We sell positioning equipment from a catalogue to university and industrial laboratories. Customers who scan samples, aim sensors or align optics now combine single axes themselves, and lose days squaring them up. They need one benchtop motorized XYZ stage with a rotary table on top of its motions, delivered ready to run. Light or leads must pass through the middle of the table.

The stage bolts to an optical table with M6 holes on a 25 mm grid. Sample plates fit the rotary table with six M4 screws on a 62 mm circle and a 52 mm centring boss, up to 8 mm high. Our controller drives it through D-sub cables: four two-phase stepper outputs (24 V, 3 A a phase, eight microsteps), one switched 0.5 A output, a 0.5 A sensor supply and seven inputs.

The rooms are dry and clean, at 15 to 30 °C. If power fails, the load must stay up. With power off, users want to turn the two horizontal axes and the table by hand. A failed limit signal must not wreck an axis. It is a mid-priced product: cost matters, but not before stiffness and easy repair.

| Need | Target or limit |
|---|---|
| Travel X, Y, Z | 200, 200, 100 mm |
| Table rotation | endless |
| Payload on the table | 5 kg |
| Speed, horizontal / vertical / table | at least 30 mm/s / 15 mm/s / 150°/s |
| Smallest commanded step | 5 µm; 0.05° |
| Play of the table | at most 3 arcmin |
| Sag when the payload is put on | at most 0.2 mm |
| Clear hole through the table | at least 20 mm |
| Axis removed and refitted | same direction within 0.1° |
| Space swept, without loose leads | 850 × 600 × 650 mm high |
| Mass | at most 30 kg |
| Volume | 100 a year |

## Design

**Where the table hangs**

The hole through the table decides the layout. If the table sits on top of a lift, the hole ends on the lift plate. A gantry leaves the underside free, but it needs a second X bed of about 5 kg and a second leg. That brings a stage of some 25 kg up to the 30 kg limit, and two beds must then be kept parallel on the customer's bench. I stack three slides instead: X on the bench, Y across it, Z upright on a bracket, and the table on an arm in front of Z.

The price is overhang. The table axis stands 233 mm from the middle of the Y carriage. With 5 kg payload, 2.5 kg rotary unit, 1 kg arm and 6 kg Z slide, the moment there is 50 × 0.233 + 25 × 0.26 + 10 × 0.18 + 59 × 0.09 ≈ 25 N m. Over a rail spacing of 85 mm that is about 300 N, plus half of the 160 N weight, payload included: 380 N on the outer rail.

Unsupported 12 mm round shafts are cheaper guides. On a 345 mm span, 380 N bends one by 380 × 345³ / (48 × 210,000 × 1,018) ≈ 1.5 mm, so they are out. I use size 15 profile rails, screwed down along their length, with four blocks a carriage. The blocks carry a few hundred newtons each against ratings of several kilonewtons.

**Step size picks the screw**

Eight microsteps give 1,600 pulses a turn. A belt on a 40 mm pulley circumference moves 25 µm a pulse, and a 10 mm lead moves 6.3 µm. Both miss 5 µm. A 5 mm ball screw gives 3.1 µm, and 480 rpm gives 40 mm/s.

The controller's 3 A outputs suit a 57 mm frame stepper. I count on 0.6 N m at 480 rpm, so the thrust is 2π × 0.9 × 0.6 / 0.005 ≈ 680 N. Z lifts about 11 kg, or 108 N. X and Y need only drag and gentle acceleration. That is a large margin, which I want because nothing measures position. The motor sits in line with the screw through a beam coupling, on Z through a jaw coupling. Folding it back on a belt would shorten the slide, but the swept length fits without that.

A ball screw runs back under load, so Z gets a spring-applied 2 N m brake on its motor. The load asks 108 × 0.005 / 2π ≈ 0.09 N m of it. X, Y and the table have knobs on the rear motor shafts.

The motor end of each screw runs in two angular-contact bearings that take thrust both ways; the far end floats in a 608. From low speed the motor can pull 1.3 N m, so a stalled axis pushes with 1,470 N. At the far end a polyurethane tube on the nut meets the end block 0.5 mm past the limit sensor. That force acts 22 mm above the block's foot, and the screws stand 10 mm from the edge it tips over: 1,470 × 22 / 10 ≈ 3.2 kN, or 1.6 kN on each of two M5 screws, against 14.2 × 210 ≈ 3.0 kN at yield even in soft A2-50 stainless. At the motor end the carriage meets the bearing block, metal to metal, 2 mm past the sensor.

**Plates that go back where they were**

All plates, carriages and bearing blocks are 6061-T6, milled and anodised. Steel bases and carriages alone would add about 13 kg and break the mass limit. At 100 stages a year, casting patterns don't pay, and nearly every face needs machining anyway. Milling asks for open pockets, round inside corners and holes square to the faces. X and Y share one base, 385 × 120 × 15; Z uses the same pattern 100 mm shorter. One carriage serves all three.

Screws alone can't keep direction. M6 in 6.6 mm holes, 56 mm from the middle of the joint, can turn by 0.3 / 56 rad, or 0.31°, either way. Each joint between slides, bracket and arm therefore has two 6 mm dowels, 70 mm apart, pressed into one piece. The other piece has one slip hole 0.02 mm over and one slot 0.04 mm over. The slot takes up pitch error, and the joint can turn only 0.03 / 70 rad, or 0.025°, either way. The rotary unit sits on two 4 mm dowels in the shelf, 76 mm apart, with the same play: 0.03 / 76 rad, or 0.023°. Without them its home angle would have to be set again each time.

X has only the optical table below it, where its screws let it turn by 0.3 / 152 rad, or 0.11°, either way. Two round stops, 300 mm apart, therefore stand against one side of its base. They are pushed up to it and screwed to the optical table once X is square, and stay there when the slide comes off. Even 0.1 mm of dirt at one stop turns X by only 0.1 / 300 rad, or 0.02°.

The bracket is a foot, an upright and two gussets of 10 mm plate. An upright alone would stand on its edge, with its screws 4.2 mm behind the foot's front edge. Z slide, arm, rotary unit and payload tip it with about 17 N m, which would pull those screws with 17,000 / 4.2 ≈ 4 kN. The gussets are screwed down as far as 69 mm back, where 250 N does the same. The arm follows the same idea: root, 12 mm shelf and two tapered cheeks, so that the shelf doesn't hang on one row of M4 in a plate edge.

**A hollow table with little play**

Driven directly, the table would step 0.225°. A 90:1 worm would need 2,250 rpm from a stepper at 150°/s. A 5:1 spur pair gives 0.045° and needs 125 rpm. With module 0.8 and 17 and 85 teeth, the centre distance is 40.8 mm. That puts the 58 mm wide motor adapter 11.8 mm from the table axis, just clear of the 22 mm bore.

At the motor's 1.3 N m the tooth force is 1.3 / 0.0068 ≈ 190 N. Over 5.4 mm of full-depth contact the root stress is 190 / (5.4 × 0.8 × 0.3) ≈ 150 MPa. Flank pressure governs: 475 × √(190 × 1.2 / (5.4 × 13.6)) ≈ 840 MPa. Surface-hardened 42CrMo4 bears about 1,000 MPa, merely quenched and tempered about 700. The model sets no hardness yet; the drawings of both gears must. The table has 0.9 × 5 × 0.95 ≈ 4.3 N m at working speed.

Play is the harder part. A centre distance 0.05 mm too wide adds 2 × 0.05 × tan 20° ≈ 0.036 mm at the teeth, or 3.7 arcmin. I don't ask the borings for better than that. The pinion's bearings sit in an eccentric sleeve that moves it 0.1 mm either way, and a set screw locks it. Set to 0.01 mm, the play is 1 arcmin. One crossed-roller bearing, 50 × 66 × 8, carries the stainless table. A lip seal closes the grease chamber below.

**Leads, assembly, service**

Each slide has a D-sub socket in a small box beside its motor housing. Limit sensors are wired to open when a lead breaks. The rotary unit's two leads hang free to one plug on the bench.

Each slide is built lying flat: rails against their shoulders, then the screw with its bearings as one unit, then motor, sensors and carriage. The nut floats in its housing until the carriage stands at the motor end, and is then tightened. Y slide, bracket, Z slide and arm go onto their dowels in turn. The rotary unit comes last, in through the fork of the shelf and down onto its dowels. To uncover a slide's mounting screws, run its carriage aside.

**Check against the brief**

- Travel 200, 200, 100 mm and endless rotation: met.
- Payload 5 kg: met for guides and drives by the sums above, and for the gears once their surface hardness is set; the arm's bolted joints are to be tested.
- Speed: 40 and 20 mm/s and 180°/s planned; to be tested at full load.
- Step: 3.1 µm and 0.045°, met as commanded steps.
- Table play: 1 arcmin where the mesh is set; to be tested round the full turn.
- Sag: to be tested. At the far end of Y the payload twists the Y base over the 46 mm beyond the X carriage, by 11,700 × 46 / (26,000 × 105,000) rad, or about 0.05 mm at the table; the bolted joints and guides are the unknown.
- Hole: 22 mm, met. Over roughly the first 60 mm of X travel the X slide can lie beneath it, so a beam must turn in the gap.
- Refitting: X 0.02° against its stops, Y and Z 0.025° and the rotary unit 0.023° either way on their dowels, met.
- Swept space: 742 × 520 × 577 mm, met.
- Mass: about 25 kg estimated, met.
- Optical table: M6 holes 50 mm apart, met. Sample plates: six M4 on 62 mm round a recess 52 mm wide and 10 mm deep, met.
- Controller: four 3 A motors, brake 5 / 24 ≈ 0.21 A, sensors 6 × 35 + 15 = 225 mA on seven inputs, met.
- Rooms at 15 to 30 °C: the sensors are rated to 55 °C; how warm the motors make the stage is to be tested.
- Load held without power: met, 2 against 0.09 N m. The brake acts through the coupling, so a broken beam coupling would drop the arm, perhaps on a hand. With power on the brake is open, so moving it onto the screw would not help. Z therefore has a jaw coupling of the same size, whose metal claws still hold each other if the plastic star between them fails.
- Hand turning: met on X, Y and the table, with 30 mm knobs and no brake.
- Failed limit: buffered at the far ends, but not yet softly enough: in the 1.5 mm before the carriage lands, the tube of 95 Shore A, at a modulus of about 50 MPa, takes up only 434 × 50 × 1.5 / 34.5 ≈ 940 N of the 1,470 N, so it needs a harder grade, about 60 Shore D; the hard stop at the motor ends is to be tested.
- Volume: no process here needs part-specific tooling. Cost: not costed; the parts must be priced before release.

Three more weaknesses remain. The guide blocks have wipers, but the screws have no bellows, so the stage suits clean rooms only. The rotary leads can snag, which stays open: they need a carrier that keeps them off the slides, and the model has none yet. And the stage's own weight, with 13.6 N m, twists the Y base too, so by the same sum the table sinks about 0.05 mm at the far end of Y, and less at the near end.

design.py (build123d, millimetres) builds the pieces and their assembly, and ends with product, the parts list, where each made piece names the folder of its shop programs. Its other words: bodies: what moves as one, the first standing still; joins: how the copies of a body hold; joints: a tree, each at 0 in the pose drawn; stops: copies that meet at the end of a range; couples: gears, screws, belts and cables; cables: drawn only; order: each copy with the way it comes from, and how far; show: about six seconds of the product at work; stands: false if it is held, hung or bolted down; mounted: what a wall, door or bench holds; carries: the load of its use; yearly: how many are made in a year; spec: the ratings, loads, sizes and flows of such a product; drives: what moves each axis; tools: tool points with their payload. Part 1 of 3:

FILE: design.py
"""Motorized XYZ stage, 200 x 200 x 100 mm, with a hollow rotary table on a cantilever arm."""

import math
from collections import defaultdict, namedtuple
from functools import cache
from types import SimpleNamespace

from build123d import *


# The slides. In a slide's own frame x runs from the motor end, y toward the sensors and z up from the underside.
LONG_TRAVEL, SHORT_TRAVEL = 200, 100
BASE_EXTRA = 185  # a base is this much longer than its travel
SLIDE_W, BASE_T, BASE_CORNER = 120, 15, 4
EDGE = 0.5  # edge chamfers and lead-ins
AXIS_H = 35  # screw axis over the underside
SEAT_H, SEAT_PLAY, SEAT_R = 13, 0.6, 4.5  # seats of the two bearing blocks, which stand on dowels
TROUGH_W, TROUGH_END = 30, 38  # clears the nut
MOUNT_FIRST, MOUNT_PITCH, MOUNT_SEAT = 47, 50, 8  # M6 on the 25 mm grid of an optical table
STOP_D, STOP_PITCH = 30, 300  # round stops against one side of the X base, on the same grid

# Dowels ISO 2338 m6, across and long: half of each is pressed into one piece, and the next piece slips over the other half
DOWEL, STACK_DOWEL, DOWEL_PLAY, DOWEL_LEAD = (4, 12), (6, 14), 0.02, 0.3
DOWEL_SLOT_RUN, DOWEL_SLOT_OVER = 1, 0.02  # the second slip hole of a pair is milled so much longer and wider, and takes up the error of their pitch
STACK_DOWELS, SUPPORT_DOWELS, EDGE_DOWELS = 70, 28, 56  # pitch between two axes, under a bearing block and in a plate's edge
BASE_DATUM = MOUNT_FIRST + 3 * MOUNT_PITCH  # where a base takes its dowels

# Size 15 profile rail and square block, with the mounting sizes of ISO 12090-1
RAIL_W, RAIL_H, RAIL_PITCH, RAIL_SINK = 15, 15, 60, 5.3
RAIL_FLANK = [(7, 0), (7.5, 0.5), (7.5, 5), (5.3, 7.2), (5.3, 9), (7.5, 11.2), (7.5, 13.5), (6, RAIL_H)]
RAIL_Y, RAIL_SEAT_H, RAIL_START, RAIL_END, RAIL_GROOVE_W = 42.5, 14, 38, 20, 17
DATUM_H, DATUM_W = 3, 4  # reference shoulders of the rails and the blocks
BLOCK_W, BLOCK_H, BLOCK_UNDER, BLOCK_L, BLOCK_HOLES, BLOCK_THREAD = 34, 28, 4.3, 39, 26, 6.5
BLOCK_CAP_L, BLOCK_SEAL_T, BLOCK_PITCH, BLOCK_PORT_H, BLOCK_PLAY = 8.5, 1, 60, 21.5, 0.03
BLOCK_END = BLOCK_L / 2 + BLOCK_CAP_L + BLOCK_SEAL_T
GREASE_PLUG = (5, 2, 3, 7.5)  # head and shank, each across and long
BLOCK_RETURNS, BLOCK_RETURN_D = [(-12.5, 13), (12.5, 13)], 3

CARRIAGE_L, CARRIAGE_T, CARRIAGE_CORNER, CHANNEL_W, CHANNEL_H = 120, 25, 1.5, 52, 13.5
PAD_L, PAD_PITCH = 9, 83  # the carriage's two shoulders
PAD_Y = RAIL_Y - BLOCK_W / 2
CARRIAGE_UNDER = RAIL_SEAT_H + BLOCK_H
SLIDE_H = CARRIAGE_UNDER + CARRIAGE_T
CARRIAGE_HOME = 103  # its middle, at the motor end of the travel
GRID, OUTER_ROW = 25, 50
INNER_ROW = 20

# Ball screw SFS1605, 15 over the crests, and its nut with the flange of DIN 69051
SCREW_D, LEAD, BALL_TRACK_R, BALL_GROOVE_R = 15, 5, 7.9, 1.65
STUB_D, STUB_START, JOURNAL_D, LOCK_START, LOCK_END = 8, -8, 10, 4, 17
NUT_D, NUT_L, NUT_FLANGE_D, NUT_FLANGE_T, NUT_FLATS, NUT_PCD = 28, 38, 48, 10, 40, 38
NUT_ANGLES = (0, 45, 135, 180, 225, 315)
NUT_HOUSING_W, NUT_HOUSING_L, NUT_HOUSING_R = 50, 50, 17
NUT_HOUSING_BORE = NUT_D + 0.4  # the nut floats in it until its screws are tightened, with the carriage at the motor end
NUT_HOUSING_TOP = CARRIAGE_UNDER + CHANNEL_H - AXIS_H  # over the screw's axis: it keeps the carriage clear of the nut's flange
NUT_HOUSING_SHIFT = 8  # from the middle of the carriage toward the motor
NUT_HOUSING_HOLES = (24, 40)
NUT_FACE = NUT_HOUSING_L / 2 - NUT_HOUSING_SHIFT + NUT_FLANGE_T  # from the middle of the carriage

SUPPORT_W, SUPPORT_TOP_W, SUPPORT_TOP, SUPPORT_SHOULDER, SUPPORT_HOLES = 60, 34, 17, 10.5, 46
SUPPORT_FOOT = AXIS_H - SEAT_H
FIXED_START, FIXED_L, FIXED_HOLE_PITCH, END_L = 16, 25, 13, 20
OVERRUN = CARRIAGE_HOME - CARRIAGE_L / 2 - FIXED_START - FIXED_L  # past a limit sensor, until the carriage meets a bearing block's shoulders
BUFFER_D, BUFFER_BORE, BUFFER_GAP = 29, 17, 0.5  # on the nut: it meets the end block so far past the limit, and stalls the motor before the carriage lands
BUFFER_L = CARRIAGE_L / 2 + OVERRUN - BUFFER_GAP - NUT_FACE
THRUST_D, THRUST_W, THRUST_INNER = 26, 8, 15.1  # bearing 7000
TAIL_D, TAIL_W, TAIL_INNER, TAIL_IN, TAIL_LIP = 22, 7, 12.5, 3, 2  # bearing 608
CLAMP_GAP = 0.4  # under a cap or hub that clamps a bearing, whose rings may each be 0.12 narrow
CAP_D, CAP_T, THRUST_IN, CAP_BORE, CAP_PCD = 38, 4, 5, 21, 32
CAP_SPIGOT = THRUST_IN + CLAMP_GAP
SPIGOT_PLAY = 0.06
SPACER_D, SPACER_BORE, SPACER_L = 14, 10.1, 5.5
LOCKNUT_AF, LOCKNUT_D, LOCKNUT_L = 16, 19, 8
CLIP_GROOVE_D, CLIP_T = 7.6, 0.8  # DIN 471
THRUST_START = FIXED_START + THRUST_IN
THREAD_START = THRUST_START + 2 * THRUST_W + SPACER_L

# NEMA 23 stepper
MOTOR_W, MOTOR_L, MOTOR_FLANGE_T, MOTOR_HOLES, MOTOR_PILOT_D, MOTOR_PILOT_H = 57, 81, 5, 47.14, 38.1, 1.6
MOTOR_FLAT, MOTOR_CAP_L, MOTOR_REAR_HOLES = 37, 11.5, (31, 51)
SHAFT_D, SHAFT_L, REAR_SHAFT_L, SHAFT_FLAT, SHAFT_PLAY = 8, 21, 15, 3.5, 0.02
REAR_SCREW = (3.6, 1.2, 2, 10)  # head and shank, each across and long
ROTOR_D, ROTOR_L = 36, 52
OUTLET, OUTLET_R, OUTLET_AT = 8, 3, 74  # lead outlet, behind the front face
BRAKE_L, BRAKE_FLANGE_T, BRAKE_CORE, BRAKE_RIB, BRAKE_PLUG_D, BRAKE_PLUG_H, BRAKE_PLUG_AT = 42, 6, 43, 23, 14, 2, 11
BRAKE_DISC_D, BRAKE_DISC_T, BRAKE_DISC_AT = 36, 4, 8
BRAKE_LEAD_AT = 12
KNOB_D, KNOB_HEAD_L, KNOB_NECK_D, KNOB_L, KNOB_GAP, KNOB_EDGE = 30, 9, 15, 19, 2, 1
KNOB_BORE_L, KNOB_SCREW_AT = 14, 14

MOTOR_FACE = -33
HOUSING_W, HOUSING_L, HOUSING_CORNER = 58, FIXED_START - MOTOR_FACE, 1
WINDOW_L, WINDOW_H, WINDOW_R, WINDOW_AT = 30, 18, 4.5, 22
HOUSING_SCREWS = [(9, -22), (9, 22)]  # from the underside, while the slide is still on its own
COUPLING_D, COUPLING_L, COUPLING_BEAM, COUPLING_TURN = 25, 30, 10, -25
CLAMP_OFFSET, CLAMP_SEAT, CLAMP_SLIT, COUPLING_RELIEF = 8, 3, 1, 9  # its clamp hubs, and the bore between them
STAR_ARM_W = 3  # of the jaw coupling on Z

# Socket box, with a D-sub of shell size E
BOX_L, BOX_W, BOX_H, BOX_GROOVE_AT, BOX_GROOVE_L, BOX_GROOVE_W = 32.5, 21, 35, 5, 14, 2
BOX_ROOM_L, BOX_ROOM_W, BOX_ROOM_H, BOX_ROOM_R, BOX_FRONT = 26.5, 19, 20, 3.5, 7
BOX_NOTCH_W, BOX_NOTCHES, BOX_INLET_D, BOX_INLET_Y = 5.5, (21, 14), 12, 11
BOX_SCREW_PITCH, GROMMET_BORE, GROMMET_LIP = 27.4, 8.5, 1
BOX_WALL = (BOX_L - BOX_ROOM_L) / 2
BOX_UNDER = AXIS_H - MOTOR_W / 2
DSUB_L, DSUB_W, DSUB_T, DSUB_HOLES = 30.8, 12.5, 1, 25
DSUB_REAR_L, DSUB_REAR_W, DSUB_BACK = 19.3, 10.7, 8  # rear shell to IEC 60807-3
DSUB_CUT_L, DSUB_CUT_W, DSUB_CUT_R = 20.5, 11.4, 2.5  # its panel cut-out
DSUB_Y = BOX_ROOM_W - DSUB_CUT_W / 2
HOOD_L, HOOD_W, HOOD_T, HOOD_EARS, HOOD_SEAM, JACK_L = 36, 22, 15, 32, 0.4, 6

# Leads and their relief: sleeves that the box squeezes against the motor housing, a tie behind the grommet, P-clips along the base
LEAD_D, LEAD_PITCH, BRAKE_LEAD_D, R_LEAD_D, HOME_LEAD_D = 4, 4.2, 2, 5.5, 3
CORE_D, SLEEVE_D, SLEEVE_L, LEAD_TIE_W = 1.5, 6, 8, 2.5
SLEEVES_AT = [(MOTOR_FACE + BOX_WALL / 2, (HOUSING_W + BOX_NOTCH_W) / 2, BOX_UNDER + z) for z in BOX_NOTCHES]  # motor, brake
LEAD_TIE_AT = MOTOR_FACE + BOX_L - BOX_WALL - GROMMET_LIP
PCLIP_W, PCLIP_T, PCLIP_DROP, PCLIP_SCREW_H, PCLIP_FROM_POST = 8, 1, 7, 11, 42

# Limit sensors (EE-SX672), their posts and the flag
POST_W, POST_T, POST_H, POST_HOLES = 25, 8, 41, 14
SENSOR_W, SENSOR_T, SENSOR_H, SENSOR_SLOT, SENSOR_SLOT_H, SENSOR_UNDER = 13.4, 6.4, 22, 5, 10, 32.5
SENSOR_FLANGE_L, SENSOR_FLANGE_T, SENSOR_HOLES, SENSOR_HOLE_H, SENSOR_PLUG_H = 26, 3.7, 19, 4, 13
FLAG_L, FLAG_W, FLAG_T, FLAG_H, FLAG_BLADE, FLAG_TOP, FLAG_HOLES, FLAG_SEAT = 18, 16, 8, 17, 2.5, 64, 10, 6

# Bracket
PLATE_T, BRACKET_W, FOOT_L, UPRIGHT_H, GUSSET_TOP, GUSSET_TOE = 10, 110, 95, 226, 8, 4
SET_BACK = 0.3  # of the foot's and the shelf's edge, so that the Z slide meets only the upright and the arm root
UPRIGHT_SLOT_L, UPRIGHT_SLOT_W = 170, 28  # lightens it
GUSSET_L = FOOT_L - PLATE_T
GUSSET_Y = (BRACKET_W - PLATE_T) / 2
GUSSET_FOOT_HOLES, GUSSET_BACK_HOLES, EDGE_ROW = (25, 62), (30, 110, 190), (-42, -14, 14, 42)

# Arm
SHELF_L, SHELF_T, ROOT_H, CHEEK_TIP, TABLE_REACH = 148, 12, 75, 10, 106
CHEEK_L = SHELF_L - PLATE_T
CHEEK_Y = (SLIDE_W - PLATE_T) / 2
CHEEK_TOP_HOLES = (21, 55, 89, 123)
CHEEK_ROOT_HOLES = (22, 55)
SHELF_ROW = (-42, -10, 10, 42)  # M4 in the root's edge, clear of its counterbores
SHELF_BORE, SHELF_SLOT, SHELF_HORN_R = 84.4, 59, 7

# Rotary unit. Its own frame stands on the shelf, on the table's axis.
ROTARY_W, ROTARY_FLANGE_T, ROTARY_H, ROTARY_HOLES, SCALLOP_R = 85, 12, 23, 70, 7.5
ROTARY_DOWELS, ROTARY_DOWELS_AT = 76, -27  # their pitch, and their place beside the two screws nearer the arm root
MODULE, PINION_TEETH, GEAR_TEETH, BACKLASH = 0.8, 17, 85, 0.005  # each wheel's share of the play as the eccentric sets it: 1 arcmin at the table
MOTOR_OFFSET = MODULE * (PINION_TEETH + GEAR_TEETH) / 2
ROLLER_BORE, ROLLER_D, ROLLER_W, ROLLER_INNER = 50, 66, 8, 57.4  # crossed roller bearing RA5008
CHAMBER_D, LIP_D, PINION_ROOM_D, PINION_ROOM_H = 81, 60, 22, 9
RETAINER_D, RETAINER_BORE, RETAINER_T, RETAINER_PCD = 80.6, 61, 3.5, 72
RETAINER_GAP = 0.15  # its rim lands on the housing while the steel is still elastic
INNER_SEAT_AT, OUTER_SEAT_AT = ROTARY_FLANGE_T + CLAMP_GAP, ROTARY_FLANGE_T + RETAINER_GAP  # both rings stand proud of their seats
TABLE_D, TABLE_UNDER, TABLE_TOP, TABLE_RECESS_D, TABLE_PCD = 70, 23.5, 37, 52, 62
TABLE_RECESS_H, TABLE_BORE, TABLE_NECK_D, TABLE_GAP_D, TABLE_TAIL = 10, 22, 56, 59, -5.5  # the bore is clear past the motor
TABLE_FLAT = 34.4  # seat of the home flag
GEAR_UNDER, GEAR_FACE, GEAR_BORE, GEAR_PCD, GEAR_HUB_R = 1, 6.5, 35, 43, 0.8
GEAR_SEAT_D = GEAR_BORE + 0.01  # k6, so that the gear runs true
GEAR_H = ROTARY_FLANGE_T - GEAR_UNDER
CASE_H, ADAPTER_H = 22, 21
CASE_DISC_D, CASE_DISC_T, CASE_BLEND_R, CASE_RELIEF_D, CASE_RELIEF_H, CASE_SPIGOT = 83.8, 8, 6.5, 32, 6, 3
CASE_BORE = TABLE_BORE + 2 * EDGE
SEAL_BORE, SEAL_D, SEAL_W, SEAL_OVERSIZE = 30, 37, 4, 0.25
SEAL_CONE_D, SEAL_CONE_L = 27, 3.5  # leads the table's tail through the lip
PINION_BORE, PINION_BEARING_D, PINION_BEARING_W, PINION_INNER, PINION_SPAN = 10, 19, 5, 12.9, 9  # bearings 6800
PINION_UNDER, PINION_STUB_L, PINION_FACE, TOOTH_LEAD, SHORT_COUPLING_L = -21, 7, 7.5, 0.8, 26
PINION_NECK_D, PINION_NECK_L, PINION_NECK_R = 8.8, 1.2, 0.5  # relief for grinding
PINION_SEAT_D = PINION_BORE + 0.01  # k5
PINION_BEARINGS_AT = PINION_STUB_L + EDGE
PINION_TEETH_AT = PINION_BEARINGS_AT + PINION_SPAN + PINION_BEARING_W
ECCENTRIC_D, ECCENTRIC_THROW, ECCENTRIC_RIB_D = 30, 0.3, 17  # 20 degrees either way move the pinion 0.1 into or out of mesh
ECCENTRIC_GROOVE_D, ECCENTRIC_GROOVE_W, SPANNER_PITCH = 29, 4.5, 24.5
ECCENTRIC_L, ECCENTRIC_RIB_AT = -PINION_UNDER - PINION_BEARINGS_AT, (PINION_SPAN + PINION_BEARING_W) / 2
KEY_HOLE_D = 6
CASE_SCREWS, CASE_DOWELS = [(0, -24), (24, -16), (24, 16), (0, 24)], [(12.5, -22), (12.5, 22)]  # from the motor's axis
HOME_R, HOME_SENSOR_H, HOME_SENSOR_FOOT, HOME_SENSOR_HOLES, HOME_SENSOR_HOLE_Y = 62.5, 12, 2, 8, 6  # EE-SX951
HOME_FLAG_T, HOME_FLAG_W, HOME_FLAG_TAB_W, HOME_FLAG_TAB_H, HOME_FLAG_DROP, HOME_FLAG_R = 0.6, 6, 12, 10, 15, 2.4  # spring strip wants round bends
HOME_FLAG_TOP, HOME_FLAG_NECK, HOME_FLAG_HOLE, HOME_FLAG_HOLES = 34.5, 3.5, 6.5, 6
HOME_FLAG_L = HOME_R + HOME_FLAG_T / 2 - TABLE_FLAT
HOME_LEAD_X, HOME_LEAD_HOLE, HOME_SLEEVE_L, HOME_CLIP_H = 47, 5.5, 13, 15  # the sensor's lead drops through the flange inside the flag's circle
HOME_LEAD_Y = HOUSING_W / 2 + PCLIP_T + HOME_LEAD_D / 2
TIE_AT, TIE_W, TIE_T = 51, 3.6, 1.1

X_POSE, Y_POSE, Z_POSE = 0, 84, 50
Z_LIFT = 2  # the Z base ends so far over the Y carriage
PLUG_AT, PLUG_TURN = (378, -144), -27

# Metric threads: pitch, clearance hole, counterbore and its usual depth; ISO 4762 head and key
PITCH = {2: 0.4, 2.5: 0.45, 3: 0.5, 4: 0.7, 5: 0.8, 6: 1}
CLEARANCE = {2.5: 2.9, 3: 3.4, 4: 4.5, 5: 5.5, 6: 6.6}
SEAT_D = {3: 6, 4: 7.5, 5: 9.5, 6: 11}
SINK = {3: 3.5, 4: 5, 5: 5.5, 6: 6.5}
HEAD = {2.5: (4.5, 2), 3: (5.5, 2.5), 4: (7, 3), 5: (8.5, 4), 6: (10, 5)}
REAM_STOCK, REAM_ROOM = 0.2, 1  # a reamed hole is drilled so much smaller and deeper
COUNTERSUNK_D = 6.72  # ISO 10642 M3

X, Y, Z = Vector(1, 0, 0), Vector(0, 1, 0), Vector(0, 0, 1)
SIDES = (-1, 1)
ON_FLOOR = (Align.CENTER, Align.CENTER, Align.MIN)
HANGING = (Align.CENTER, Align.CENTER, Align.MAX)
FROM_LEFT = (Align.MIN, Align.CENTER)
STANDING = (Align.CENTER, Align.MIN)


# ---------------------------------------------------------------- features

Holes = namedtuple("Holes", "note at way d depth through tap thread seat_d seat sink ream slotted", defaults=(False, 0, 0, 0, 0, 0, False, False))


def tapped(note, size, at, way, thread, through=False):
    """Tapped holes; a blind one is drilled two pitches deeper."""
    return Holes(note, at, way, round(size - PITCH[size], 2), thread + (0 if through else 2 * PITCH[size]), through, size, thread)


def bolt_holes(note, size, at, way, depth, seat=None):
    """Clearance holes, counterbored for cap screws."""
    return Holes(note, at, way, CLEARANCE[size], depth, True, seat_d=SEAT_D[size], seat=SINK[size] if seat is None else seat)


def press_holes(note, dowel, at, way):
    """Reamed H7; the dowels are pressed to their floor."""
    d, length = dowel
    return Holes(note, at, way, d, length / 2, sink=d + 2 * DOWEL_LEAD, ream=True)


def slip_holes(note, dowel, at, way, through=0):
    """Reamed to slip over the dowels: the first hole locates, and the second, a slot, clocks."""
    d, length = dowel
    return Holes(note, at, way, d + DOWEL_PLAY, through or length / 2 + EDGE, bool(through), sink=d + 2 * DOWEL_LEAD, ream=True, slotted=True)


def dowel_slot(holes, lead=0):
    """The second of two slip holes, drawn out along the line that joins them."""
    first, second = map(Vector, holes.at)
    with BuildSketch(Plane(second, x_dir=second - first, z_dir=holes.way), mode=Mode.PRIVATE) as slot:
        SlotCenterToCenter(DOWEL_SLOT_RUN, holes.d + DOWEL_SLOT_OVER + 2 * lead)
    return slot.sketch


def drill(*patterns):
    """Cuts hole patterns from the part that is being built."""
    for h in patterns:
        steps = [(d / 2, -deep) for d, deep in ((h.seat_d, h.seat), (h.tap, h.thread), (h.d, h.depth * (h.depth > h.thread))) if deep]
        if h.ream and not h.through:
            steps.append(((h.d - REAM_STOCK) / 2, -h.depth - REAM_ROOM))
        outline, z = [(0, 0)], 0
        for r, floor in steps:
            outline, z = outline + [(r, z), (r, floor)], floor
        if h.sink:
            outline[1:2] = [(h.sink / 2, 0), (h.d / 2, (h.d - h.sink) / 2)]
        tool = Solid.revolve(Face(Wire.make_polygon([(r, 0, at) for r, at in outline + [(0, z)]])), 360, Axis.Z)
        with Locations(*[Plane(p, z_dir=-h.way) for p in h.at]):
            add(tool, mode=Mode.SUBTRACT)
        if h.slotted:
            extrude(dowel_slot(h), h.depth, mode=Mode.SUBTRACT)
            extrude(dowel_slot(h, DOWEL_LEAD), DOWEL_LEAD, taper=45, mode=Mode.SUBTRACT)


def turned(*outline):
    """A half section of (diameter, z) corners; a third number chamfers that corner."""
    corners, points = [Vector(p[0] / 2, p[1]) for p in outline], []
    for k, (p, c) in enumerate(zip(outline, corners)):
        beside = corners[k - 1], corners[(k + 1) % len(corners)]
        points += [c + (n - c).normalized() * p[2] for n in beside] if len(p) > 2 else [c]
    with BuildSketch(Plane.XZ, mode=Mode.PRIVATE) as section:
        with BuildLine():
            Polyline(*points, close=True)
        make_face()
    return section.sketch


def rims(part, axis=Axis.Z, ends=(0, -1)):
    """The outer edges of a part's end faces."""
    levels = part.faces().filter_by(axis).group_by(axis)
    return [e for k in ends for f in levels[k] for e in f.outer_wire().edges()]


def mouths(part, d, *heights):
    """The circular edges of that diameter at those heights."""
    return [e for e in part.edges().filter_by(GeomType.CIRCLE) if abs(2 * e.radius - d) < 1e-4 and any(abs(e.arc_center.Z - z) < 1e-4 for z in heights)]


def grid(xs, ys, z):
    return [(x, y, z) for k, y in enumerate(ys) for x in (list(xs)[::-1] if k % 2 else xs)]


def pair(apart, middle=0):
    return [middle - apart / 2, middle + apart / 2]


def ring(d, angles, z):
    return [(d / 2 * math.cos(math.radians(a)), d / 2 * math.sin(math.radians(a)), z) for a in angles]


def gear_outline(teeth):
    """Involute teeth of 20 degrees, the first on the x axis."""
    pitch_r, pressure = MODULE * teeth / 2, math.radians(20)
    base_r, root_r, tip_r = pitch_r * math.cos(pressure), pitch_r - 1.25 * MODULE, pitch_r + MODULE
    start_r, step = max(base_r, root_r), 2 * math.pi / teeth

    def flank(r, middle, side):
        roll = math.acos(base_r / max(r, base_r))
        half = (math.pi * MODULE / 2 - BACKLASH) / (2 * pitch_r) + math.tan(pressure) - pressure - math.tan(roll) + roll
        return r * math.cos(middle + side * half), r * math.sin(middle + side * half)

    edges = []
    for a in (k * step for k in range(teeth)):
        for side in SIDES:
            edges.append(Edge.make_three_point_arc(*[flank(r, a, side) for r in (start_r, pitch_r, tip_r)]))
            if start_r > root_r:
                edges.append(Edge.make_line(flank(root_r, a, side), flank(start_r, a, side)))
        edges.append(Edge.make_three_point_arc(*[flank(tip_r, a, side) for side in (-1, 0, 1)]))
        edges.append(Edge.make_line(flank(root_r, a, 1), flank(root_r, a + step, -1)))
    return Face(Wire.combine(edges)[0])


def tooth_lead(teeth, z, way):
    """The ring that chamfers the teeth's ends at z, where they slide into mesh; way: 1 on top, -1 below."""
    tip_d = MODULE * (teeth + 2)
    return turned((tip_d - 4 * TOOTH_LEAD, z + way * TOOTH_LEAD), (tip_d + 2 * TOOTH_LEAD, z + way * TOOTH_LEAD), (tip_d + 2 * TOOTH_LEAD, z - 2 * way * TOOTH_LEAD))


# ---------------------------------------------------------------- the slides' made pieces

def mount_places(travel):
    return list(range(MOUNT_FIRST, travel + BASE_EXTRA - END_L, MOUNT_PITCH))


def rail_length(travel):
    return travel + BASE_EXTRA - RAIL_START - RAIL_END


def rail_holes(travel):
    count = (rail_length(travel) - 2 * RAIL_W) // RAIL_PITCH + 1
    along = [rail_length(travel) / 2 + (k - (count - 1) / 2) * RAIL_PITCH for k in range(count)]
    return bolt_holes("rail screws", 4, grid(along, [0], RAIL_H), -Z, RAIL_H, RAIL_SINK)


def sensor_places(travel):
    return CARRIAGE_HOME - FLAG_L / 2, CARRIAGE_HOME + travel + FLAG_L / 2


def clip_places(travel):
    near, far = sensor_places(travel)
    return near + PCLIP_FROM_POST, far - PCLIP_FROM_POST


def base_outline(travel):
    with BuildSketch(mode=Mode.PRIVATE) as plan:
        Rectangle(travel + BASE_EXTRA, SLIDE_W, align=FROM_LEFT)
        chamfer(plan.vertices(), BASE_CORNER)
    return plan.sketch


def base_seats(travel):
    """Seats of the two bearing blocks, open at the ends, and the trough under the nut."""
    length = travel + BASE_EXTRA
    with BuildSketch(mode=Mode.PRIVATE) as plan:
        RectangleRounded(2 * (FIXED_START + FIXED_L + SEAT_R), SUPPORT_W + SEAT_PLAY, SEAT_R)
        RectangleRounded(length - TROUGH_END + SEAT_R, TROUGH_W, SEAT_R, align=FROM_LEFT)
        with Locations((length, 0)):
            RectangleRounded(2 * (END_L + SEAT_R), SUPPORT_W + SEAT_PLAY, SEAT_R)
    return plan.sketch


def base_grooves(travel):
    with BuildSketch(mode=Mode.PRIVATE) as plan:
        with Locations(*[(RAIL_START + rail_length(travel) / 2, s * (RAIL_Y + (RAIL_GROOVE_W - RAIL_W) / 2)) for s in SIDES]):
            RectangleRounded(rail_length(travel) + 2 * SEAT_R, RAIL_GROOVE_W, SEAT_R)
    return plan.sketch


def base_shoulders(travel):
    """Each rail is clamped against its shoulder while its screws are tightened."""
    with BuildSketch(mode=Mode.PRIVATE) as plan:
        with Locations(*[(RAIL_START, s * (RAIL_Y - (RAIL_W + DATUM_W) / 2)) for s in SIDES]):
            Rectangle(rail_length(travel), DATUM_W, align=FROM_LEFT)
    return plan.sketch


def base_holes(travel):
    fixed, end = FIXED_START + FIXED_L / 2, travel + BASE_EXTRA - END_L / 2
    supports = pair(FIXED_HOLE_PITCH, fixed) + [end]
    posts = [x for middle in sensor_places(travel) for x in pair(POST_HOLES, middle)]
    return dict(
        mount=bolt_holes("mounting", 6, grid(mount_places(travel), pair(MOUNT_PITCH), BASE_T), -Z, BASE_T, MOUNT_SEAT),
        rails=tapped("rails", 4, grid([RAIL_START + p[0] for p in rail_holes(travel).at], pair(2 * RAIL_Y), RAIL_SEAT_H), -Z, RAIL_SEAT_H, True),
        supports=tapped("bearing blocks", 5, grid(supports, pair(SUPPORT_HOLES), SEAT_H), -Z, SEAT_H, True),
        dowels=press_holes("dowels of the bearing blocks", DOWEL, grid([fixed, end], pair(SUPPORT_DOWELS), SEAT_H), -Z),
        datum=slip_holes("dowels of the axis below", STACK_DOWEL, grid([BASE_DATUM], pair(STACK_DOWELS), 0), Z),
        housing=bolt_holes("motor housing", 5, [(x, y, 0) for x, y in HOUSING_SCREWS], Z, SEAT_H),
        posts=tapped("sensor posts", 3, grid(posts, [SLIDE_W / 2], BASE_T / 2), -Y, 9),
        clips=tapped("lead clips", 3, grid(clip_places(travel), [SLIDE_W / 2], PCLIP_SCREW_H), -Y, 7.5),
    )


def base(travel):
    with BuildPart() as plate:
        extrude(base_outline(travel), BASE_T)
        chamfer(rims(plate), EDGE)
        extrude(Plane.XY.offset(RAIL_SEAT_H) * base_shoulders(travel), DATUM_H)
        extrude(Plane.XY.offset(SEAT_H) * base_seats(travel), BASE_T, mode=Mode.SUBTRACT)
        extrude(Plane.XY.offset(RAIL_SEAT_H) * base_grooves(travel), BASE_T, mode=Mode.SUBTRACT)
        drill(*base_holes(travel).values())
    return plate.part


@cache
def make_long_base():
    return base(LONG_TRAVEL)


@cache
def make_short_base():
    return base(SHORT_TRAVEL)


STOP_HOLE = bolt_holes("optical table", 6, [(0, 0, BASE_T)], -Z, BASE_T, MOUNT_SEAT)


@cache
def make_base_stop():
    """Stays on the optical table when the X slide comes off, and gives it its direction again."""
    with BuildPart() as stop:
        revolve(turned((0, 0), (STOP_D, 0, EDGE), (STOP_D, BASE_T, EDGE), (0, BASE_T)))
        drill(STOP_HOLE)
    return stop.part


def cornered(length, width, corner):
    """A rectangle with cut corners."""
    with BuildSketch(mode=Mode.PRIVATE) as plan:
        Rectangle(length, width)
        chamfer(plan.vertices(), corner)
    return plan.sketch


FLAG_SCREW_H = FLAG_TOP - FLAG_T / 2
GRID_ROW = [k * GRID for k in range(-2, 3)]
CARRIAGE_HOLES = dict(
    blocks=bolt_holes("guide blocks", 4, grid([x for m in pair(BLOCK_PITCH) for x in pair(BLOCK_HOLES, m)], [y for m in pair(2 * RAIL_Y) for y in pair(BLOCK_HOLES, m)], CARRIAGE_T), -Z, CARRIAGE_T),
    nut=bolt_holes("nut housing", 5, grid(*map(pair, NUT_HOUSING_HOLES), CARRIAGE_T), -Z, CARRIAGE_T - CHANNEL_H),
    outer=tapped("outer rows", 6, grid(GRID_ROW, pair(2 * OUTER_ROW), CARRIAGE_T), -Z, 12),
    inner=tapped("inner rows", 6, grid(GRID_ROW, pair(2 * INNER_ROW), CARRIAGE_T), -Z, CARRIAGE_T - CHANNEL_H, True),
    along=press_holes("dowels for a base or the foot", STACK_DOWEL, grid(pair(STACK_DOWELS), [0], CARRIAGE_T), -Z),
    across=press_holes("dowels for the arm", STACK_DOWEL, grid([0], pair(STACK_DOWELS), CARRIAGE_T), -Z),
    flag=tapped("limit flag", 3, grid(pair(FLAG_HOLES), [SLIDE_W / 2], FLAG_SCREW_H - CARRIAGE_UNDER), -Y, 7),
)


def carriage_pads():
    """They lie against the reference edges of the two blocks on one rail."""
    with BuildSketch(mode=Mode.PRIVATE) as plan:
        with Locations(*[(x, -PAD_Y) for x in pair(PAD_PITCH)]):
            Rectangle(PAD_L, DATUM_W, align=STANDING)
    return plan.sketch


def carriage_channel():
    """One wall keeps a rib over each pad."""
    with BuildSketch(mode=Mode.PRIVATE) as plan:
        with GridLocations(PAD_PITCH, 0, 3, 1):
            RectangleRounded(PAD_PITCH - PAD_L, CHANNEL_W, SEAT_R)
        with Locations((0, DATUM_W - PAD_Y)):
            Rectangle(CARRIAGE_L, CHANNEL_W / 2 + PAD_Y - DATUM_W, align=STANDING)
    return plan.sketch


@cache
def make_carriage():
    with BuildPart() as carriage:
        extrude(cornered(CARRIAGE_L, SLIDE_W, CARRIAGE_CORNER), CARRIAGE_T)
        chamfer(rims(carriage), EDGE)
        extrude(carriage_channel(), CHANNEL_H, mode=Mode.SUBTRACT)
        extrude(carriage_pads(), -DATUM_H)
        chamfer(rims(carriage, ends=[0]), EDGE)
        drill(*CARRIAGE_HOLES.values())
    return carriage.part


# Pieces on the screw's axis have z along it, x toward the sensors and y away from the base.
NUT_HOUSING_TAPS = dict(
    flange=tapped("nut flange", 5, ring(NUT_PCD, NUT_ANGLES, NUT_HOUSING_L), -Z, 11.5),
    top=tapped("carriage", 5, [(x, NUT_HOUSING_TOP, z) for x in pair(NUT_HOUSING_HOLES[1]) for z in pair(NUT_HOUSING_HOLES[0], NUT_HOUSING_L / 2 + NUT_HOUSING_SHIFT)], -Y, 11.5),
)


def nut_housing_outline():
    with BuildSketch(mode=Mode.PRIVATE) as section:
        with Locations((0, -NUT_FLATS / 2)):
            Rectangle(NUT_HOUSING_W, NUT_FLATS / 2 + NUT_HOUSING_TOP, align=STANDING)
        fillet(section.vertices().group_by(Axis.Y)[0], NUT_HOUSING_R)
    return section.sketch


@cache
def make_nut_housing():
    with BuildPart() as housing:
        extrude(nut_housing_outline(), NUT_HOUSING_L)
        Cylinder(NUT_HOUSING_BORE / 2, NUT_HOUSING_L, align=ON_FLOOR, mode=Mode.SUBTRACT)
        chamfer(rims(housing) + mouths(housing, NUT_HOUSING_BORE, 0, NUT_HOUSING_L), EDGE)
        drill(*NUT_HOUSING_TAPS.values())
    return housing.part


def support_holes(along):
    return bolt_holes("base screws", 5, [(x, SUPPORT_SHOULDER, z) for x in pair(SUPPORT_HOLES) for z in along], -Y, SUPPORT_FOOT + SUPPORT_SHOULDER)


def support_dowels(length):
    return slip_holes("base dowels", DOWEL, grid(pair(SUPPORT_DOWELS), [-SUPPORT_FOOT], length / 2), Y)


def support_outline():
    with BuildSketch(mode=Mode.PRIVATE) as section:
        with Locations((0, -SUPPORT_FOOT)):
            Rectangle(SUPPORT_W, SUPPORT_FOOT + SUPPORT_SHOULDER, align=STANDING)
            Rectangle(SUPPORT_TOP_W, SUPPORT_FOOT + SUPPORT_TOP, align=STANDING)
        chamfer(section.vertices().group_by(Axis.Y)[0], EDGE)
    return section.sketch


CAP_ANGLES = range(45, 360, 90)
THRUST_SEAT_L = THRUST_IN + 2 * THRUST_W
BEARING_BLOCK_HOLES = dict(
    base=support_holes(pair(FIXED_HOLE_PITCH, FIXED_L / 2)),
    dowels=support_dowels(FIXED_L),
    cap=tapped("bearing cap", 3, ring(CAP_PCD, CAP_ANGLES, 0), Z, 7.5),
)
END_BLOCK_HOLES = dict(base=support_holes([END_L / 2]), dowels=support_dowels(END_L))
CAP_HOLES = bolt_holes("cap screws", 3, ring(CAP_PCD, CAP_ANGLES, -CAP_T), Z, CAP_T, 0)


@cache
def make_bearing_block():
    with BuildPart() as block:
        extrude(support_outline(), FIXED_L)
        Cylinder(CAP_BORE / 2, FIXED_L, align=ON_FLOOR, mode=Mode.SUBTRACT)
        Cylinder(THRUST_D / 2, THRUST_SEAT_L, align=ON_FLOOR, mode=Mode.SUBTRACT)
        chamfer(mouths(block, THRUST_D, 0) + mouths(block, CAP_BORE, FIXED_L), EDGE)
        drill(*BEARING_BLOCK_HOLES.values())
    return block.part


@cache
def make_end_block():
    """Its lip takes the buffer, and keeps the block on the screw until it is bolted down."""
    with BuildPart() as block:
        extrude(support_outline(), END_L)
        Cylinder(BUFFER_BORE / 2, END_L, align=ON_FLOOR, mode=Mode.SUBTRACT)
        with Locations((0, 0, TAIL_LIP)):
            Cylinder(TAIL_D / 2, END_L, align=ON_FLOOR, mode=Mode.SUBTRACT)  # the bearing floats in it
        chamfer(mouths(block, BUFFER_BORE, 0) + mouths(block, TAIL_D, END_L), EDGE)
        drill(*END_BLOCK_HOLES.values())
    return block.part


@cache
def make_bearing_cap():
    """Clamps the outer rings of the thrust pair; its rim centres the motor housing."""
    spigot_d = THRUST_D - SPIGOT_PLAY
    with BuildPart() as cap:
        revolve(turned((CAP_BORE, -CAP_T), (CAP_D, -CAP_T, EDGE), (CAP_D, 0), (spigot_d, 0), (spigot_d, CAP_SPIGOT, EDGE), (CAP_BORE, CAP_SPIGOT)))
        drill(CAP_HOLES)
    return cap.part


@cache
def make_spacer():
    with BuildPart() as spacer:
        revolve(turned((SPACER_BORE, 0), (SPACER_D, 0), (SPACER_D, SPACER_L), (SPACER_BORE, SPACER_L)))
    return spacer.part


MOTOR_TAPS = tapped("motor, NEMA 23", 4, grid(pair(MOTOR_HOLES), pair(MOTOR_HOLES), 0), Z, 9)
HOUSING_HOLES = dict(
    motor=MOTOR_TAPS,
    base=tapped("base screws", 5, [(y, -SUPPORT_FOOT, x - MOTOR_FACE) for x, y in HOUSING_SCREWS], Y, 10),
    box=tapped("socket box", 3, [(HOUSING_W / 2, y, BOX_L / 2) for y in pair(BOX_SCREW_PITCH, (BOX_H - MOTOR_W) / 2)], -X, 7),
)


@cache
def make_motor_housing():
    with BuildPart() as housing:
        extrude(cornered(HOUSING_W, MOTOR_W, HOUSING_CORNER), HOUSING_L)
        Cylinder(MOTOR_PILOT_D / 2, HOUSING_L, align=ON_FLOOR, mode=Mode.SUBTRACT)  # NEMA 23 pilot
        chamfer(rims(housing) + mouths(housing, MOTOR_PILOT_D, 0, HOUSING_L), EDGE)
        with Locations((0, -SUPPORT_FOOT, -MOTOR_FACE)):  # the step that sits on the base's end
            Box(HOUSING_W, MOTOR_W, HOUSING_L, align=(Align.CENTER, Align.MAX, Align.MIN), mode=Mode.SUBTRACT)
        with BuildSketch(Plane.YZ):
            with Locations((0, WINDOW_AT)):
                RectangleRounded(WINDOW_H, WINDOW_L, WINDOW_R)
        extrude(amount=-HOUSING_W, mode=Mode.SUBTRACT)
        drill(*HOUSING_HOLES.values())
    return housing.part


BOX_HOLES = dict(
    screws=bolt_holes("housing screws", 3, [(BOX_L / 2, BOX_W, z) for z in pair(BOX_SCREW_PITCH, BOX_H / 2)], -Y, BOX_W, 7),
    jacks=tapped("jack screws", 3, [(0, DSUB_Y, z) for z in pair(DSUB_HOLES, BOX_H / 2)], X, 7),
    inlet=Holes("sensor leads", [(BOX_L, BOX_INLET_Y, BOX_H / 2)], -X, BOX_INLET_D, BOX_WALL, True),
)


@cache
def make_socket_box():
    """Open toward the motor housing, whose wall closes it."""
    with BuildPart() as box:
        with BuildSketch(Plane.XZ):
            with Locations((BOX_L / 2, BOX_H / 2)):
                add(cornered(BOX_L, BOX_H, EDGE))
        extrude(amount=-BOX_W)
        chamfer(rims(box, Axis.Y, [-1]), EDGE)
        with BuildSketch(Plane.XZ):
            with Locations((BOX_L / 2, BOX_H / 2)):
                RectangleRounded(BOX_ROOM_L, BOX_ROOM_H, BOX_ROOM_R)
        extrude(amount=-BOX_ROOM_W, mode=Mode.SUBTRACT)
        with BuildSketch(Plane.YZ):
            with Locations((DSUB_Y, BOX_H / 2)):
                RectangleRounded(DSUB_CUT_W, DSUB_CUT_L, DSUB_CUT_R)
            with Locations(*[(0, z) for z in BOX_NOTCHES]):  # they grip the sleeves of the motor's and the brake's lead
                Rectangle(BOX_NOTCH_W, BOX_NOTCH_W, align=FROM_LEFT)
        extrude(amount=BOX_FRONT, mode=Mode.SUBTRACT)
        with BuildSketch(Plane.XY.offset(BOX_H)):
            with Locations((BOX_GROOVE_AT, BOX_W / 2)):
                SlotOverall(BOX_GROOVE_L, BOX_GROOVE_W, rotation=90)
        extrude(amount=-EDGE, mode=Mode.SUBTRACT)
        drill(*BOX_HOLES.values())
    return box.part


POST_DRILLING = dict(
    base=bolt_holes("base screws", 3, grid(pair(POST_HOLES), [POST_T], BASE_T / 2), -Y, POST_T),
    sensor=tapped("sensor", 3, grid(pair(SENSOR_HOLES), [POST_T], SENSOR_UNDER + SENSOR_HOLE_H), -Y, POST_T, True),
)


@cache
def make_sensor_post():
    with BuildPart() as post:
        Box(POST_W, POST_T, POST_H, align=(Align.CENTER, Align.MIN, Align.MIN))
        chamfer(rims(post, Axis.Y), EDGE)
        drill(*POST_DRILLING.values())
    return post.part


FLAG_DRILLING = bolt_holes("carriage screws", 3, grid(pair(FLAG_HOLES), [FLAG_W], -FLAG_T / 2), -Y, FLAG_W, FLAG_SEAT)


@cache
def make_limit_flag():
    with BuildPart() as flag:
        Box(FLAG_L, FLAG_W, FLAG_T, align=(Align.CENTER, Align.MIN, Align.MAX))
        with Locations((0, FLAG_W, 0)):
            Box(FLAG_L, FLAG_BLADE, FLAG_H, align=(Align.CENTER, Align.MAX, Align.MAX))
        drill(FLAG_DRILLING)
    return flag.part


KNOB_BORE = Holes("motor shaft", [(0, 0, KNOB_L)], -Z, SHAFT_D, KNOB_BORE_L, ream=True)
KNOB_SCREW = tapped("set screw", 3, [(-KNOB_NECK_D / 2, 0, KNOB_SCREW_AT)], X, KNOB_NECK_D / 2 - SHAFT_FLAT, True)


@cache
def make_knob():
    """The rim is knurled."""
    with BuildPart() as knob:
        revolve(turned((0, 0), (KNOB_D, 0, KNOB_EDGE), (KNOB_D, KNOB_HEAD_L, KNOB_EDGE), (KNOB_NECK_D, KNOB_HEAD_L), (KNOB_NECK_D, KNOB_L, EDGE), (0, KNOB_L)))
        drill(KNOB_BORE)
        chamfer(mouths(knob, SHAFT_D, KNOB_L), EDGE)
        drill(KNOB_SCREW)
    return knob.part


# ---------------------------------------------------------------- bracket and arm

EDGE_THREAD = 12.5  # M4 in the plates' edges
FOOT_PLAN = [(0, -BRACKET_W / 2), (FOOT_L - SET_BACK, -BRACKET_W / 2), (FOOT_L - SET_BACK, BRACKET_W / 2), (0, BRACKET_W / 2)]
FOOT_HOLES = dict(
    carriage=bolt_holes("Y carriage", 6, grid(pair(2 * INNER_ROW, FOOT_L - SLIDE_W / 2), pair(2 * GRID), PLATE_T), -Z, PLATE_T),
    edges=bolt_holes("gussets and upright", 4, grid(GUSSET_FOOT_HOLES, pair(2 * GUSSET_Y), 0) + grid([FOOT_L - PLATE_T / 2], EDGE_ROW, 0), Z, PLATE_T),
    datum=slip_holes("dowels of the Y carriage", STACK_DOWEL, grid([FOOT_L - SLIDE_W / 2], pair(STACK_DOWELS), 0), Z, PLATE_T),
    dowels=slip_holes("dowels of the upright", DOWEL, grid([FOOT_L - PLATE_T / 2], pair(EDGE_DOWELS), PLATE_T), -Z),
)
Z_MOUNTS = [mount_places(SHORT_TRAVEL)[k] for k in (1, 3, 4)]  # those on the upright that the carriage can uncover
Z_BASE_TOP = Z_LIFT + SHORT_TRAVEL + BASE_EXTRA  # over the Y carriage
UPRIGHT_PLAN = [(0, -BRACKET_W / 2), (UPRIGHT_H, -BRACKET_W / 2), (UPRIGHT_H, BRACKET_W / 2), (0, BRACKET_W / 2)]
UPRIGHT_HOLES = dict(
    slide=tapped("Z base", 6, grid([Z_BASE_TOP - PLATE_T - x for x in Z_MOUNTS], pair(MOUNT_PITCH), PLATE_T), -Z, PLATE_T, True),
    gussets=bolt_holes("gussets", 4, grid(GUSSET_BACK_HOLES, pair(2 * GUSSET_Y), PLATE_T), -Z, PLATE_T),
    foot=tapped("foot", 4, grid([0], EDGE_ROW, PLATE_T / 2), X, EDGE_THREAD),
    datum=press_holes("dowels of the foot", DOWEL, grid([0], pair(EDGE_DOWELS), PLATE_T / 2), X),
    dowels=press_holes("dowels of the Z base", STACK_DOWEL, grid([Z_BASE_TOP - PLATE_T - BASE_DATUM], pair(STACK_DOWELS), PLATE_T), -Z),
)
GUSSET_PLAN = [(0, 0), (GUSSET_L, 0), (GUSSET_L, UPRIGHT_H), (GUSSET_L - GUSSET_TOP, UPRIGHT_H), (0, GUSSET_TOE)]
GUSSET_HOLES = dict(
    foot=tapped("foot", 4, grid(GUSSET_FOOT_HOLES, [0], PLATE_T / 2), Y, EDGE_THREAD),
    back=tapped("upright", 4, grid([GUSSET_L], GUSSET_BACK_HOLES, PLATE_T / 2), -X, EDGE_THREAD),
)
ROOT_PLAN = [(0, -SLIDE_W / 2), (ROOT_H, -SLIDE_W / 2), (ROOT_H, SLIDE_W / 2), (0, SLIDE_W / 2)]
ROOT_HOLES = dict(
    carriage=bolt_holes("Z carriage", 6, grid([CARRIAGE_L / 2 - 2 * GRID, CARRIAGE_L / 2], pair(2 * INNER_ROW), PLATE_T), -Z, PLATE_T),
    cheeks=bolt_holes("cheeks", 4, grid(CHEEK_ROOT_HOLES, pair(2 * CHEEK_Y), 0), Z, PLATE_T),
    shelf=tapped("shelf", 4, grid([ROOT_H], SHELF_ROW, PLATE_T / 2), -X, EDGE_THREAD),
    datum=slip_holes("dowels of the Z carriage", STACK_DOWEL, grid([CARRIAGE_L / 2], pair(STACK_DOWELS), 0), Z, PLATE_T),
    dowels=press_holes("dowels of the shelf", DOWEL, grid([ROOT_H], pair(EDGE_DOWELS), PLATE_T / 2), -X),
)
CHEEK_PLAN = [(0, 0), (CHEEK_L, ROOT_H - CHEEK_TIP), (CHEEK_L, ROOT_H), (0, ROOT_H)]
CHEEK_HOLES = dict(
    root=tapped("arm root", 4, grid([0], CHEEK_ROOT_HOLES, PLATE_T / 2), X, EDGE_THREAD),
    shelf=tapped("shelf", 4, grid(CHEEK_TOP_HOLES, [ROOT_H], PLATE_T / 2), -Y, EDGE_THREAD + PLATE_T - SHELF_T),
)
SHELF_HOLES = dict(
    edges=bolt_holes("root and cheeks", 4, grid([PLATE_T / 2 - TABLE_REACH], SHELF_ROW, SHELF_T) + grid([PLATE_T + x - TABLE_REACH for x in CHEEK_TOP_HOLES], pair(2 * CHEEK_Y), SHELF_T), -Z, SHELF_T),
    rotary=tapped("rotary unit", 6, grid(pair(ROTARY_HOLES), pair(ROTARY_HOLES), SHELF_T), -Z, SHELF_T, True),
    dowels=press_holes("dowels of the rotary unit", DOWEL, grid([ROTARY_DOWELS_AT], pair(ROTARY_DOWELS), SHELF_T), -Z),
    datum=slip_holes("dowels of the arm root", DOWEL, grid([PLATE_T / 2 - TABLE_REACH], pair(EDGE_DOWELS), 0), Z),
)


def plate_outline(corners):
    with BuildSketch(mode=Mode.PRIVATE) as plan:
        Polygon(*corners, align=None)
    return plan.sketch


def shelf_outline():
    """Forked: the bore clears the gear case, and the slot passes its motor side."""
    with BuildSketch(mode=Mode.PRIVATE) as plan:
        with Locations((SET_BACK - TABLE_REACH, 0)):
            Rectangle(SHELF_L - SET_BACK, SLIDE_W, align=FROM_LEFT)
        Circle(SHELF_BORE / 2, mode=Mode.SUBTRACT)
        Rectangle(SHELF_BORE, SHELF_SLOT, align=FROM_LEFT, mode=Mode.SUBTRACT)
        fillet([v for v in plan.vertices() if 0 < v.X < SHELF_L - TABLE_REACH - 1], SHELF_HORN_R)
    return plan.sketch


def upright_slot():
    with BuildSketch(mode=Mode.PRIVATE) as slot:
        with Locations((UPRIGHT_H / 2, 0)):
            SlotOverall(UPRIGHT_SLOT_L, UPRIGHT_SLOT_W)
    return slot.sketch


def plate(outline, thickness, holes, window=None):
    with BuildPart() as piece:
        extrude(outline, thickness)
        chamfer(rims(piece), EDGE)
        if window:
            extrude(window, thickness, mode=Mode.SUBTRACT)
        drill(*holes.values())
    return piece.part


@cache
def make_foot():
    return plate(plate_outline(FOOT_PLAN), PLATE_T, FOOT_HOLES)


@cache
def make_upright():
    return plate(plate_outline(UPRIGHT_PLAN), PLATE_T, UPRIGHT_HOLES, upright_slot())


@cache
def make_gusset():
    return plate(plate_outline(GUSSET_PLAN), PLATE_T, GUSSET_HOLES)


@cache
def make_arm_root():
    return plate(plate_outline(ROOT_PLAN), PLATE_T, ROOT_HOLES)


@cache
def make_cheek():
    return plate(plate_outline(CHEEK_PLAN), PLATE_T, CHEEK_HOLES)


@cache
def make_shelf():
    return plate(shelf_outline(), SHELF_T, SHELF_HOLES)


# ---------------------------------------------------------------- the rotary unit's made pieces

def by_motor(points, z):
    return [(MOTOR_OFFSET + x, y, z) for x, y in points]


SIX = range(30, 360, 60)
ROTARY_DRILLING = dict(
    shelf=bolt_holes("shelf screws", 6, grid(pair(ROTARY_HOLES), pair(ROTARY_HOLES), ROTARY_FLANGE_T), -Z, ROTARY_FLANGE_T, 0),
    datum=slip_holes("dowels of the shelf", DOWEL, grid([ROTARY_DOWELS_AT], pair(ROTARY_DOWELS), 0), Z),
    sensor=tapped("home sensor", 3, grid(pair(HOME_SENSOR_HOLES, HOME_R), [HOME_SENSOR_HOLE_Y], ROTARY_FLANGE_T), -Z, 7.5),
    retainer=tapped("retainer", 3, ring(RETAINER_PCD, SIX, OUTER_SEAT_AT), Z, 7.5),
    case=tapped("gear case", 4, by_motor(CASE_SCREWS, 0), Z, 8.5),
    dowels=press_holes("dowels", DOWEL, by_motor(CASE_DOWELS, 0), Z),
    lead=Holes("sensor lead", [(HOME_LEAD_X, HOME_LEAD_Y, ROTARY_FLANGE_T)], -Z, HOME_LEAD_HOLE, ROTARY_FLANGE_T, True, sink=HOME_LEAD_HOLE + 2 * EDGE),
)


def rotary_flange_outline():
    half, nose = ROTARY_W / 2, MOTOR_OFFSET + HOUSING_W / 2
    with BuildSketch(mode=Mode.PRIVATE) as plan:
        Polygon((-half, -half), (half, -half), (nose, -HOUSING_W / 2), (nose, HOUSING_W / 2), (half, half), (-half, half), align=None)
        chamfer(plan.vertices().group_by(Axis.X)[0], HOUSING_CORNER)
    return plan.sketch

def rotary_boss_outline():
    """Scalloped round the four screw heads."""
    with BuildSketch(mode=Mode.PRIVATE) as plan:
        Rectangle(ROTARY_W, ROTARY_W)
        with GridLocations(ROTARY_HOLES + 2 * SCALLOP_R, ROTARY_HOLES + 2 * SCALLOP_R, 2, 2):
            RectangleRounded(4 * SCALLOP_R, 4 * SCALLOP_R, SCALLOP_R, mode=Mode.SUBTRACT)
    return plan.sketch


@cache
def make_rotary_housing():
    lip = ROTARY_FLANGE_T + ROLLER_W
    with BuildPart() as housing:
        extrude(rotary_flange_outline(), ROTARY_FLANGE_T)
        extrude(rotary_boss_outline(), ROTARY_H)
        chamfer(rims(housing), EDGE)
        revolve(turned((0, 0), (CHAMBER_D, 0), (CHAMBER_D, OUTER_SEAT_AT), (ROLLER_D, OUTER_SEAT_AT, EDGE), (ROLLER_D, lip), (LIP_D, lip), (LIP_D, ROTARY_H), (0, ROTARY_H)), mode=Mode.SUBTRACT)
        with Locations((MOTOR_OFFSET, 0, 0)):
            Cylinder(PINION_ROOM_D / 2, PINION_ROOM_H, align=ON_FLOOR, mode=Mode.SUBTRACT)
        drill(*ROTARY_DRILLING.values())
    return housing.part


def clamp_heights(length):
    """Of a coupling's two screws."""
    return pair((length + COUPLING_BEAM) / 2, length / 2)


def key_hole(x, z):
    return Holes("key to the coupling", [(x + HOUSING_W / 2, CLAMP_OFFSET, z)], -X, KEY_HOLE_D, HOUSING_W / 2 - CLAMP_OFFSET, True)


R_COUPLING_AT = PINION_UNDER + PINION_STUB_L - SHORT_COUPLING_L
LOWER_KEY, UPPER_KEY = (R_COUPLING_AT + z for z in clamp_heights(SHORT_COUPLING_L))
CASE_HOLES = dict(
    screws=bolt_holes("through screws", 4, by_motor(CASE_SCREWS, 0), -Z, CASE_H, 0),
    dowels=slip_holes("dowels", DOWEL, by_motor(CASE_DOWELS, 0), -Z),
    lock=tapped("lock of the eccentric", 4, by_motor([(HOUSING_W / 2, ECCENTRIC_THROW)], ECCENTRIC_RIB_AT - ECCENTRIC_L), -X, (HOUSING_W - ECCENTRIC_GROOVE_D) / 2, True),
    key=key_hole(MOTOR_OFFSET, UPPER_KEY),
)


def case_block_outline():
    return Pos(MOTOR_OFFSET, 0) * cornered(HOUSING_W, HOUSING_W, HOUSING_CORNER)


def case_outline():
    with BuildSketch(mode=Mode.PRIVATE) as plan:
        add(case_block_outline())
        Circle(CASE_DISC_D / 2)
        fillet([v for v in plan.vertices() if 0 < v.X < MOTOR_OFFSET], CASE_BLEND_R)
    return plan.sketch


@cache
def make_gear_case():
    """Closes the gear chamber, which is filled for life with 8 g of NLGI 2 grease, and holds the eccentric."""
    spigot_d = MOTOR_PILOT_D - SPIGOT_PLAY
    with BuildPart() as case:
        extrude(case_outline(), -CASE_DISC_T)
        extrude(case_block_outline(), -CASE_H)
        chamfer(rims(case), EDGE)
        with Locations((MOTOR_OFFSET, 0, -CASE_H)):
            Cylinder(spigot_d / 2, CASE_SPIGOT, align=HANGING)
        for d, depth in ((SEAL_D, SEAL_W), (CASE_RELIEF_D, CASE_RELIEF_H), (CASE_BORE, CASE_DISC_T)):
            Cylinder(d / 2, depth, align=HANGING, mode=Mode.SUBTRACT)
        with Locations((MOTOR_OFFSET, ECCENTRIC_THROW, 0)):
            Hole(ECCENTRIC_D / 2)
        chamfer(mouths(case, SEAL_D, 0) + [e for d in (spigot_d, ECCENTRIC_D) for e in mouths(case, d, -CASE_H - CASE_SPIGOT)], EDGE)
        drill(*CASE_HOLES.values())
    return case.part


SPANNER_HOLES = Holes("pin spanner", grid(pair(SPANNER_PITCH), [ECCENTRIC_THROW], 0), Z, 2.5, 3)


@cache
def make_eccentric():
    """Carries the pinion's bearings. It is turned until the teeth just run free at their tightest place, and locked by a set screw in its groove."""
    d, (low, high), (floor, ceiling) = ECCENTRIC_D - SHAFT_PLAY, pair(ECCENTRIC_GROOVE_W, ECCENTRIC_RIB_AT), pair(PINION_SPAN - PINION_BEARING_W, ECCENTRIC_RIB_AT)
    outside = turned((0, 0), (d, 0, EDGE), (d, low), (ECCENTRIC_GROOVE_D, low), (ECCENTRIC_GROOVE_D, high), (d, high), (d, ECCENTRIC_L, EDGE), (0, ECCENTRIC_L))
    with BuildPart() as sleeve:
        revolve(Pos(0, ECCENTRIC_THROW) * outside, Axis((0, ECCENTRIC_THROW, 0), Z))
        Hole(ECCENTRIC_RIB_D / 2)
        for z, align in ((floor, HANGING), (ceiling, ON_FLOOR)):
            with Locations((0, 0, z)):
                Cylinder(PINION_BEARING_D / 2, PINION_BEARING_W, align=align, mode=Mode.SUBTRACT)
        chamfer(mouths(sleeve, PINION_BEARING_D, 0, ECCENTRIC_L), EDGE)
        drill(SPANNER_HOLES)
    return sleeve.part


ADAPTER_HOLES = dict(
    motor=MOTOR_TAPS,
    screws=bolt_holes("through screws", 4, [(x, y, 0) for x, y in CASE_SCREWS], Z, ADAPTER_H),
    key=key_hole(0, LOWER_KEY + CASE_H + ADAPTER_H),
    clip=tapped("lead clip", 3, [(HOME_LEAD_X + PCLIP_DROP - MOTOR_OFFSET, HOUSING_W / 2, HOME_CLIP_H)], -Y, 7.5),
)


@cache
def make_motor_adapter():
    """One bore takes the gear case's spigot and the motor's pilot."""
    with BuildPart() as adapter:
        extrude(cornered(HOUSING_W, HOUSING_W, HOUSING_CORNER), ADAPTER_H)
        Hole(MOTOR_PILOT_D / 2)  # NEMA 23 pilot
        chamfer(rims(adapter) + mouths(adapter, MOTOR_PILOT_D, 0, ADAPTER_H), EDGE)
        drill(*ADAPTER_HOLES.values())
    return adapter.part


TABLE_HOLES = dict(
    top=tapped("work holding", 4, ring(TABLE_PCD, SIX, TABLE_TOP), -Z, 8),
    gear=tapped("ring gear", 3, ring(GEAR_PCD, SIX, INNER_SEAT_AT), Z, 6),
    flag=tapped("home flag", 2.5, grid([TABLE_FLAT], pair(HOME_FLAG_HOLES), HOME_FLAG_TOP - HOME_FLAG_HOLE), -X, 4.5),
)
# Outside from the tail up: lead-in, seal land, gear seat, bearing seat, shoulder, gap seal, rim
TABLE_STEPS = [(SEAL_CONE_D, TABLE_TAIL), (SEAL_BORE, TABLE_TAIL + SEAL_CONE_L), (SEAL_BORE, GEAR_UNDER), (GEAR_SEAT_D, GEAR_UNDER, EDGE),
               (GEAR_SEAT_D, INNER_SEAT_AT), (ROLLER_BORE, INNER_SEAT_AT, EDGE), (ROLLER_BORE, ROTARY_FLANGE_T + ROLLER_W),
               (TABLE_NECK_D, ROTARY_FLANGE_T + ROLLER_W), (TABLE_GAP_D, ROTARY_FLANGE_T + ROLLER_W + 1.5), (TABLE_GAP_D, TABLE_UNDER), (TABLE_D, TABLE_UNDER, EDGE)]
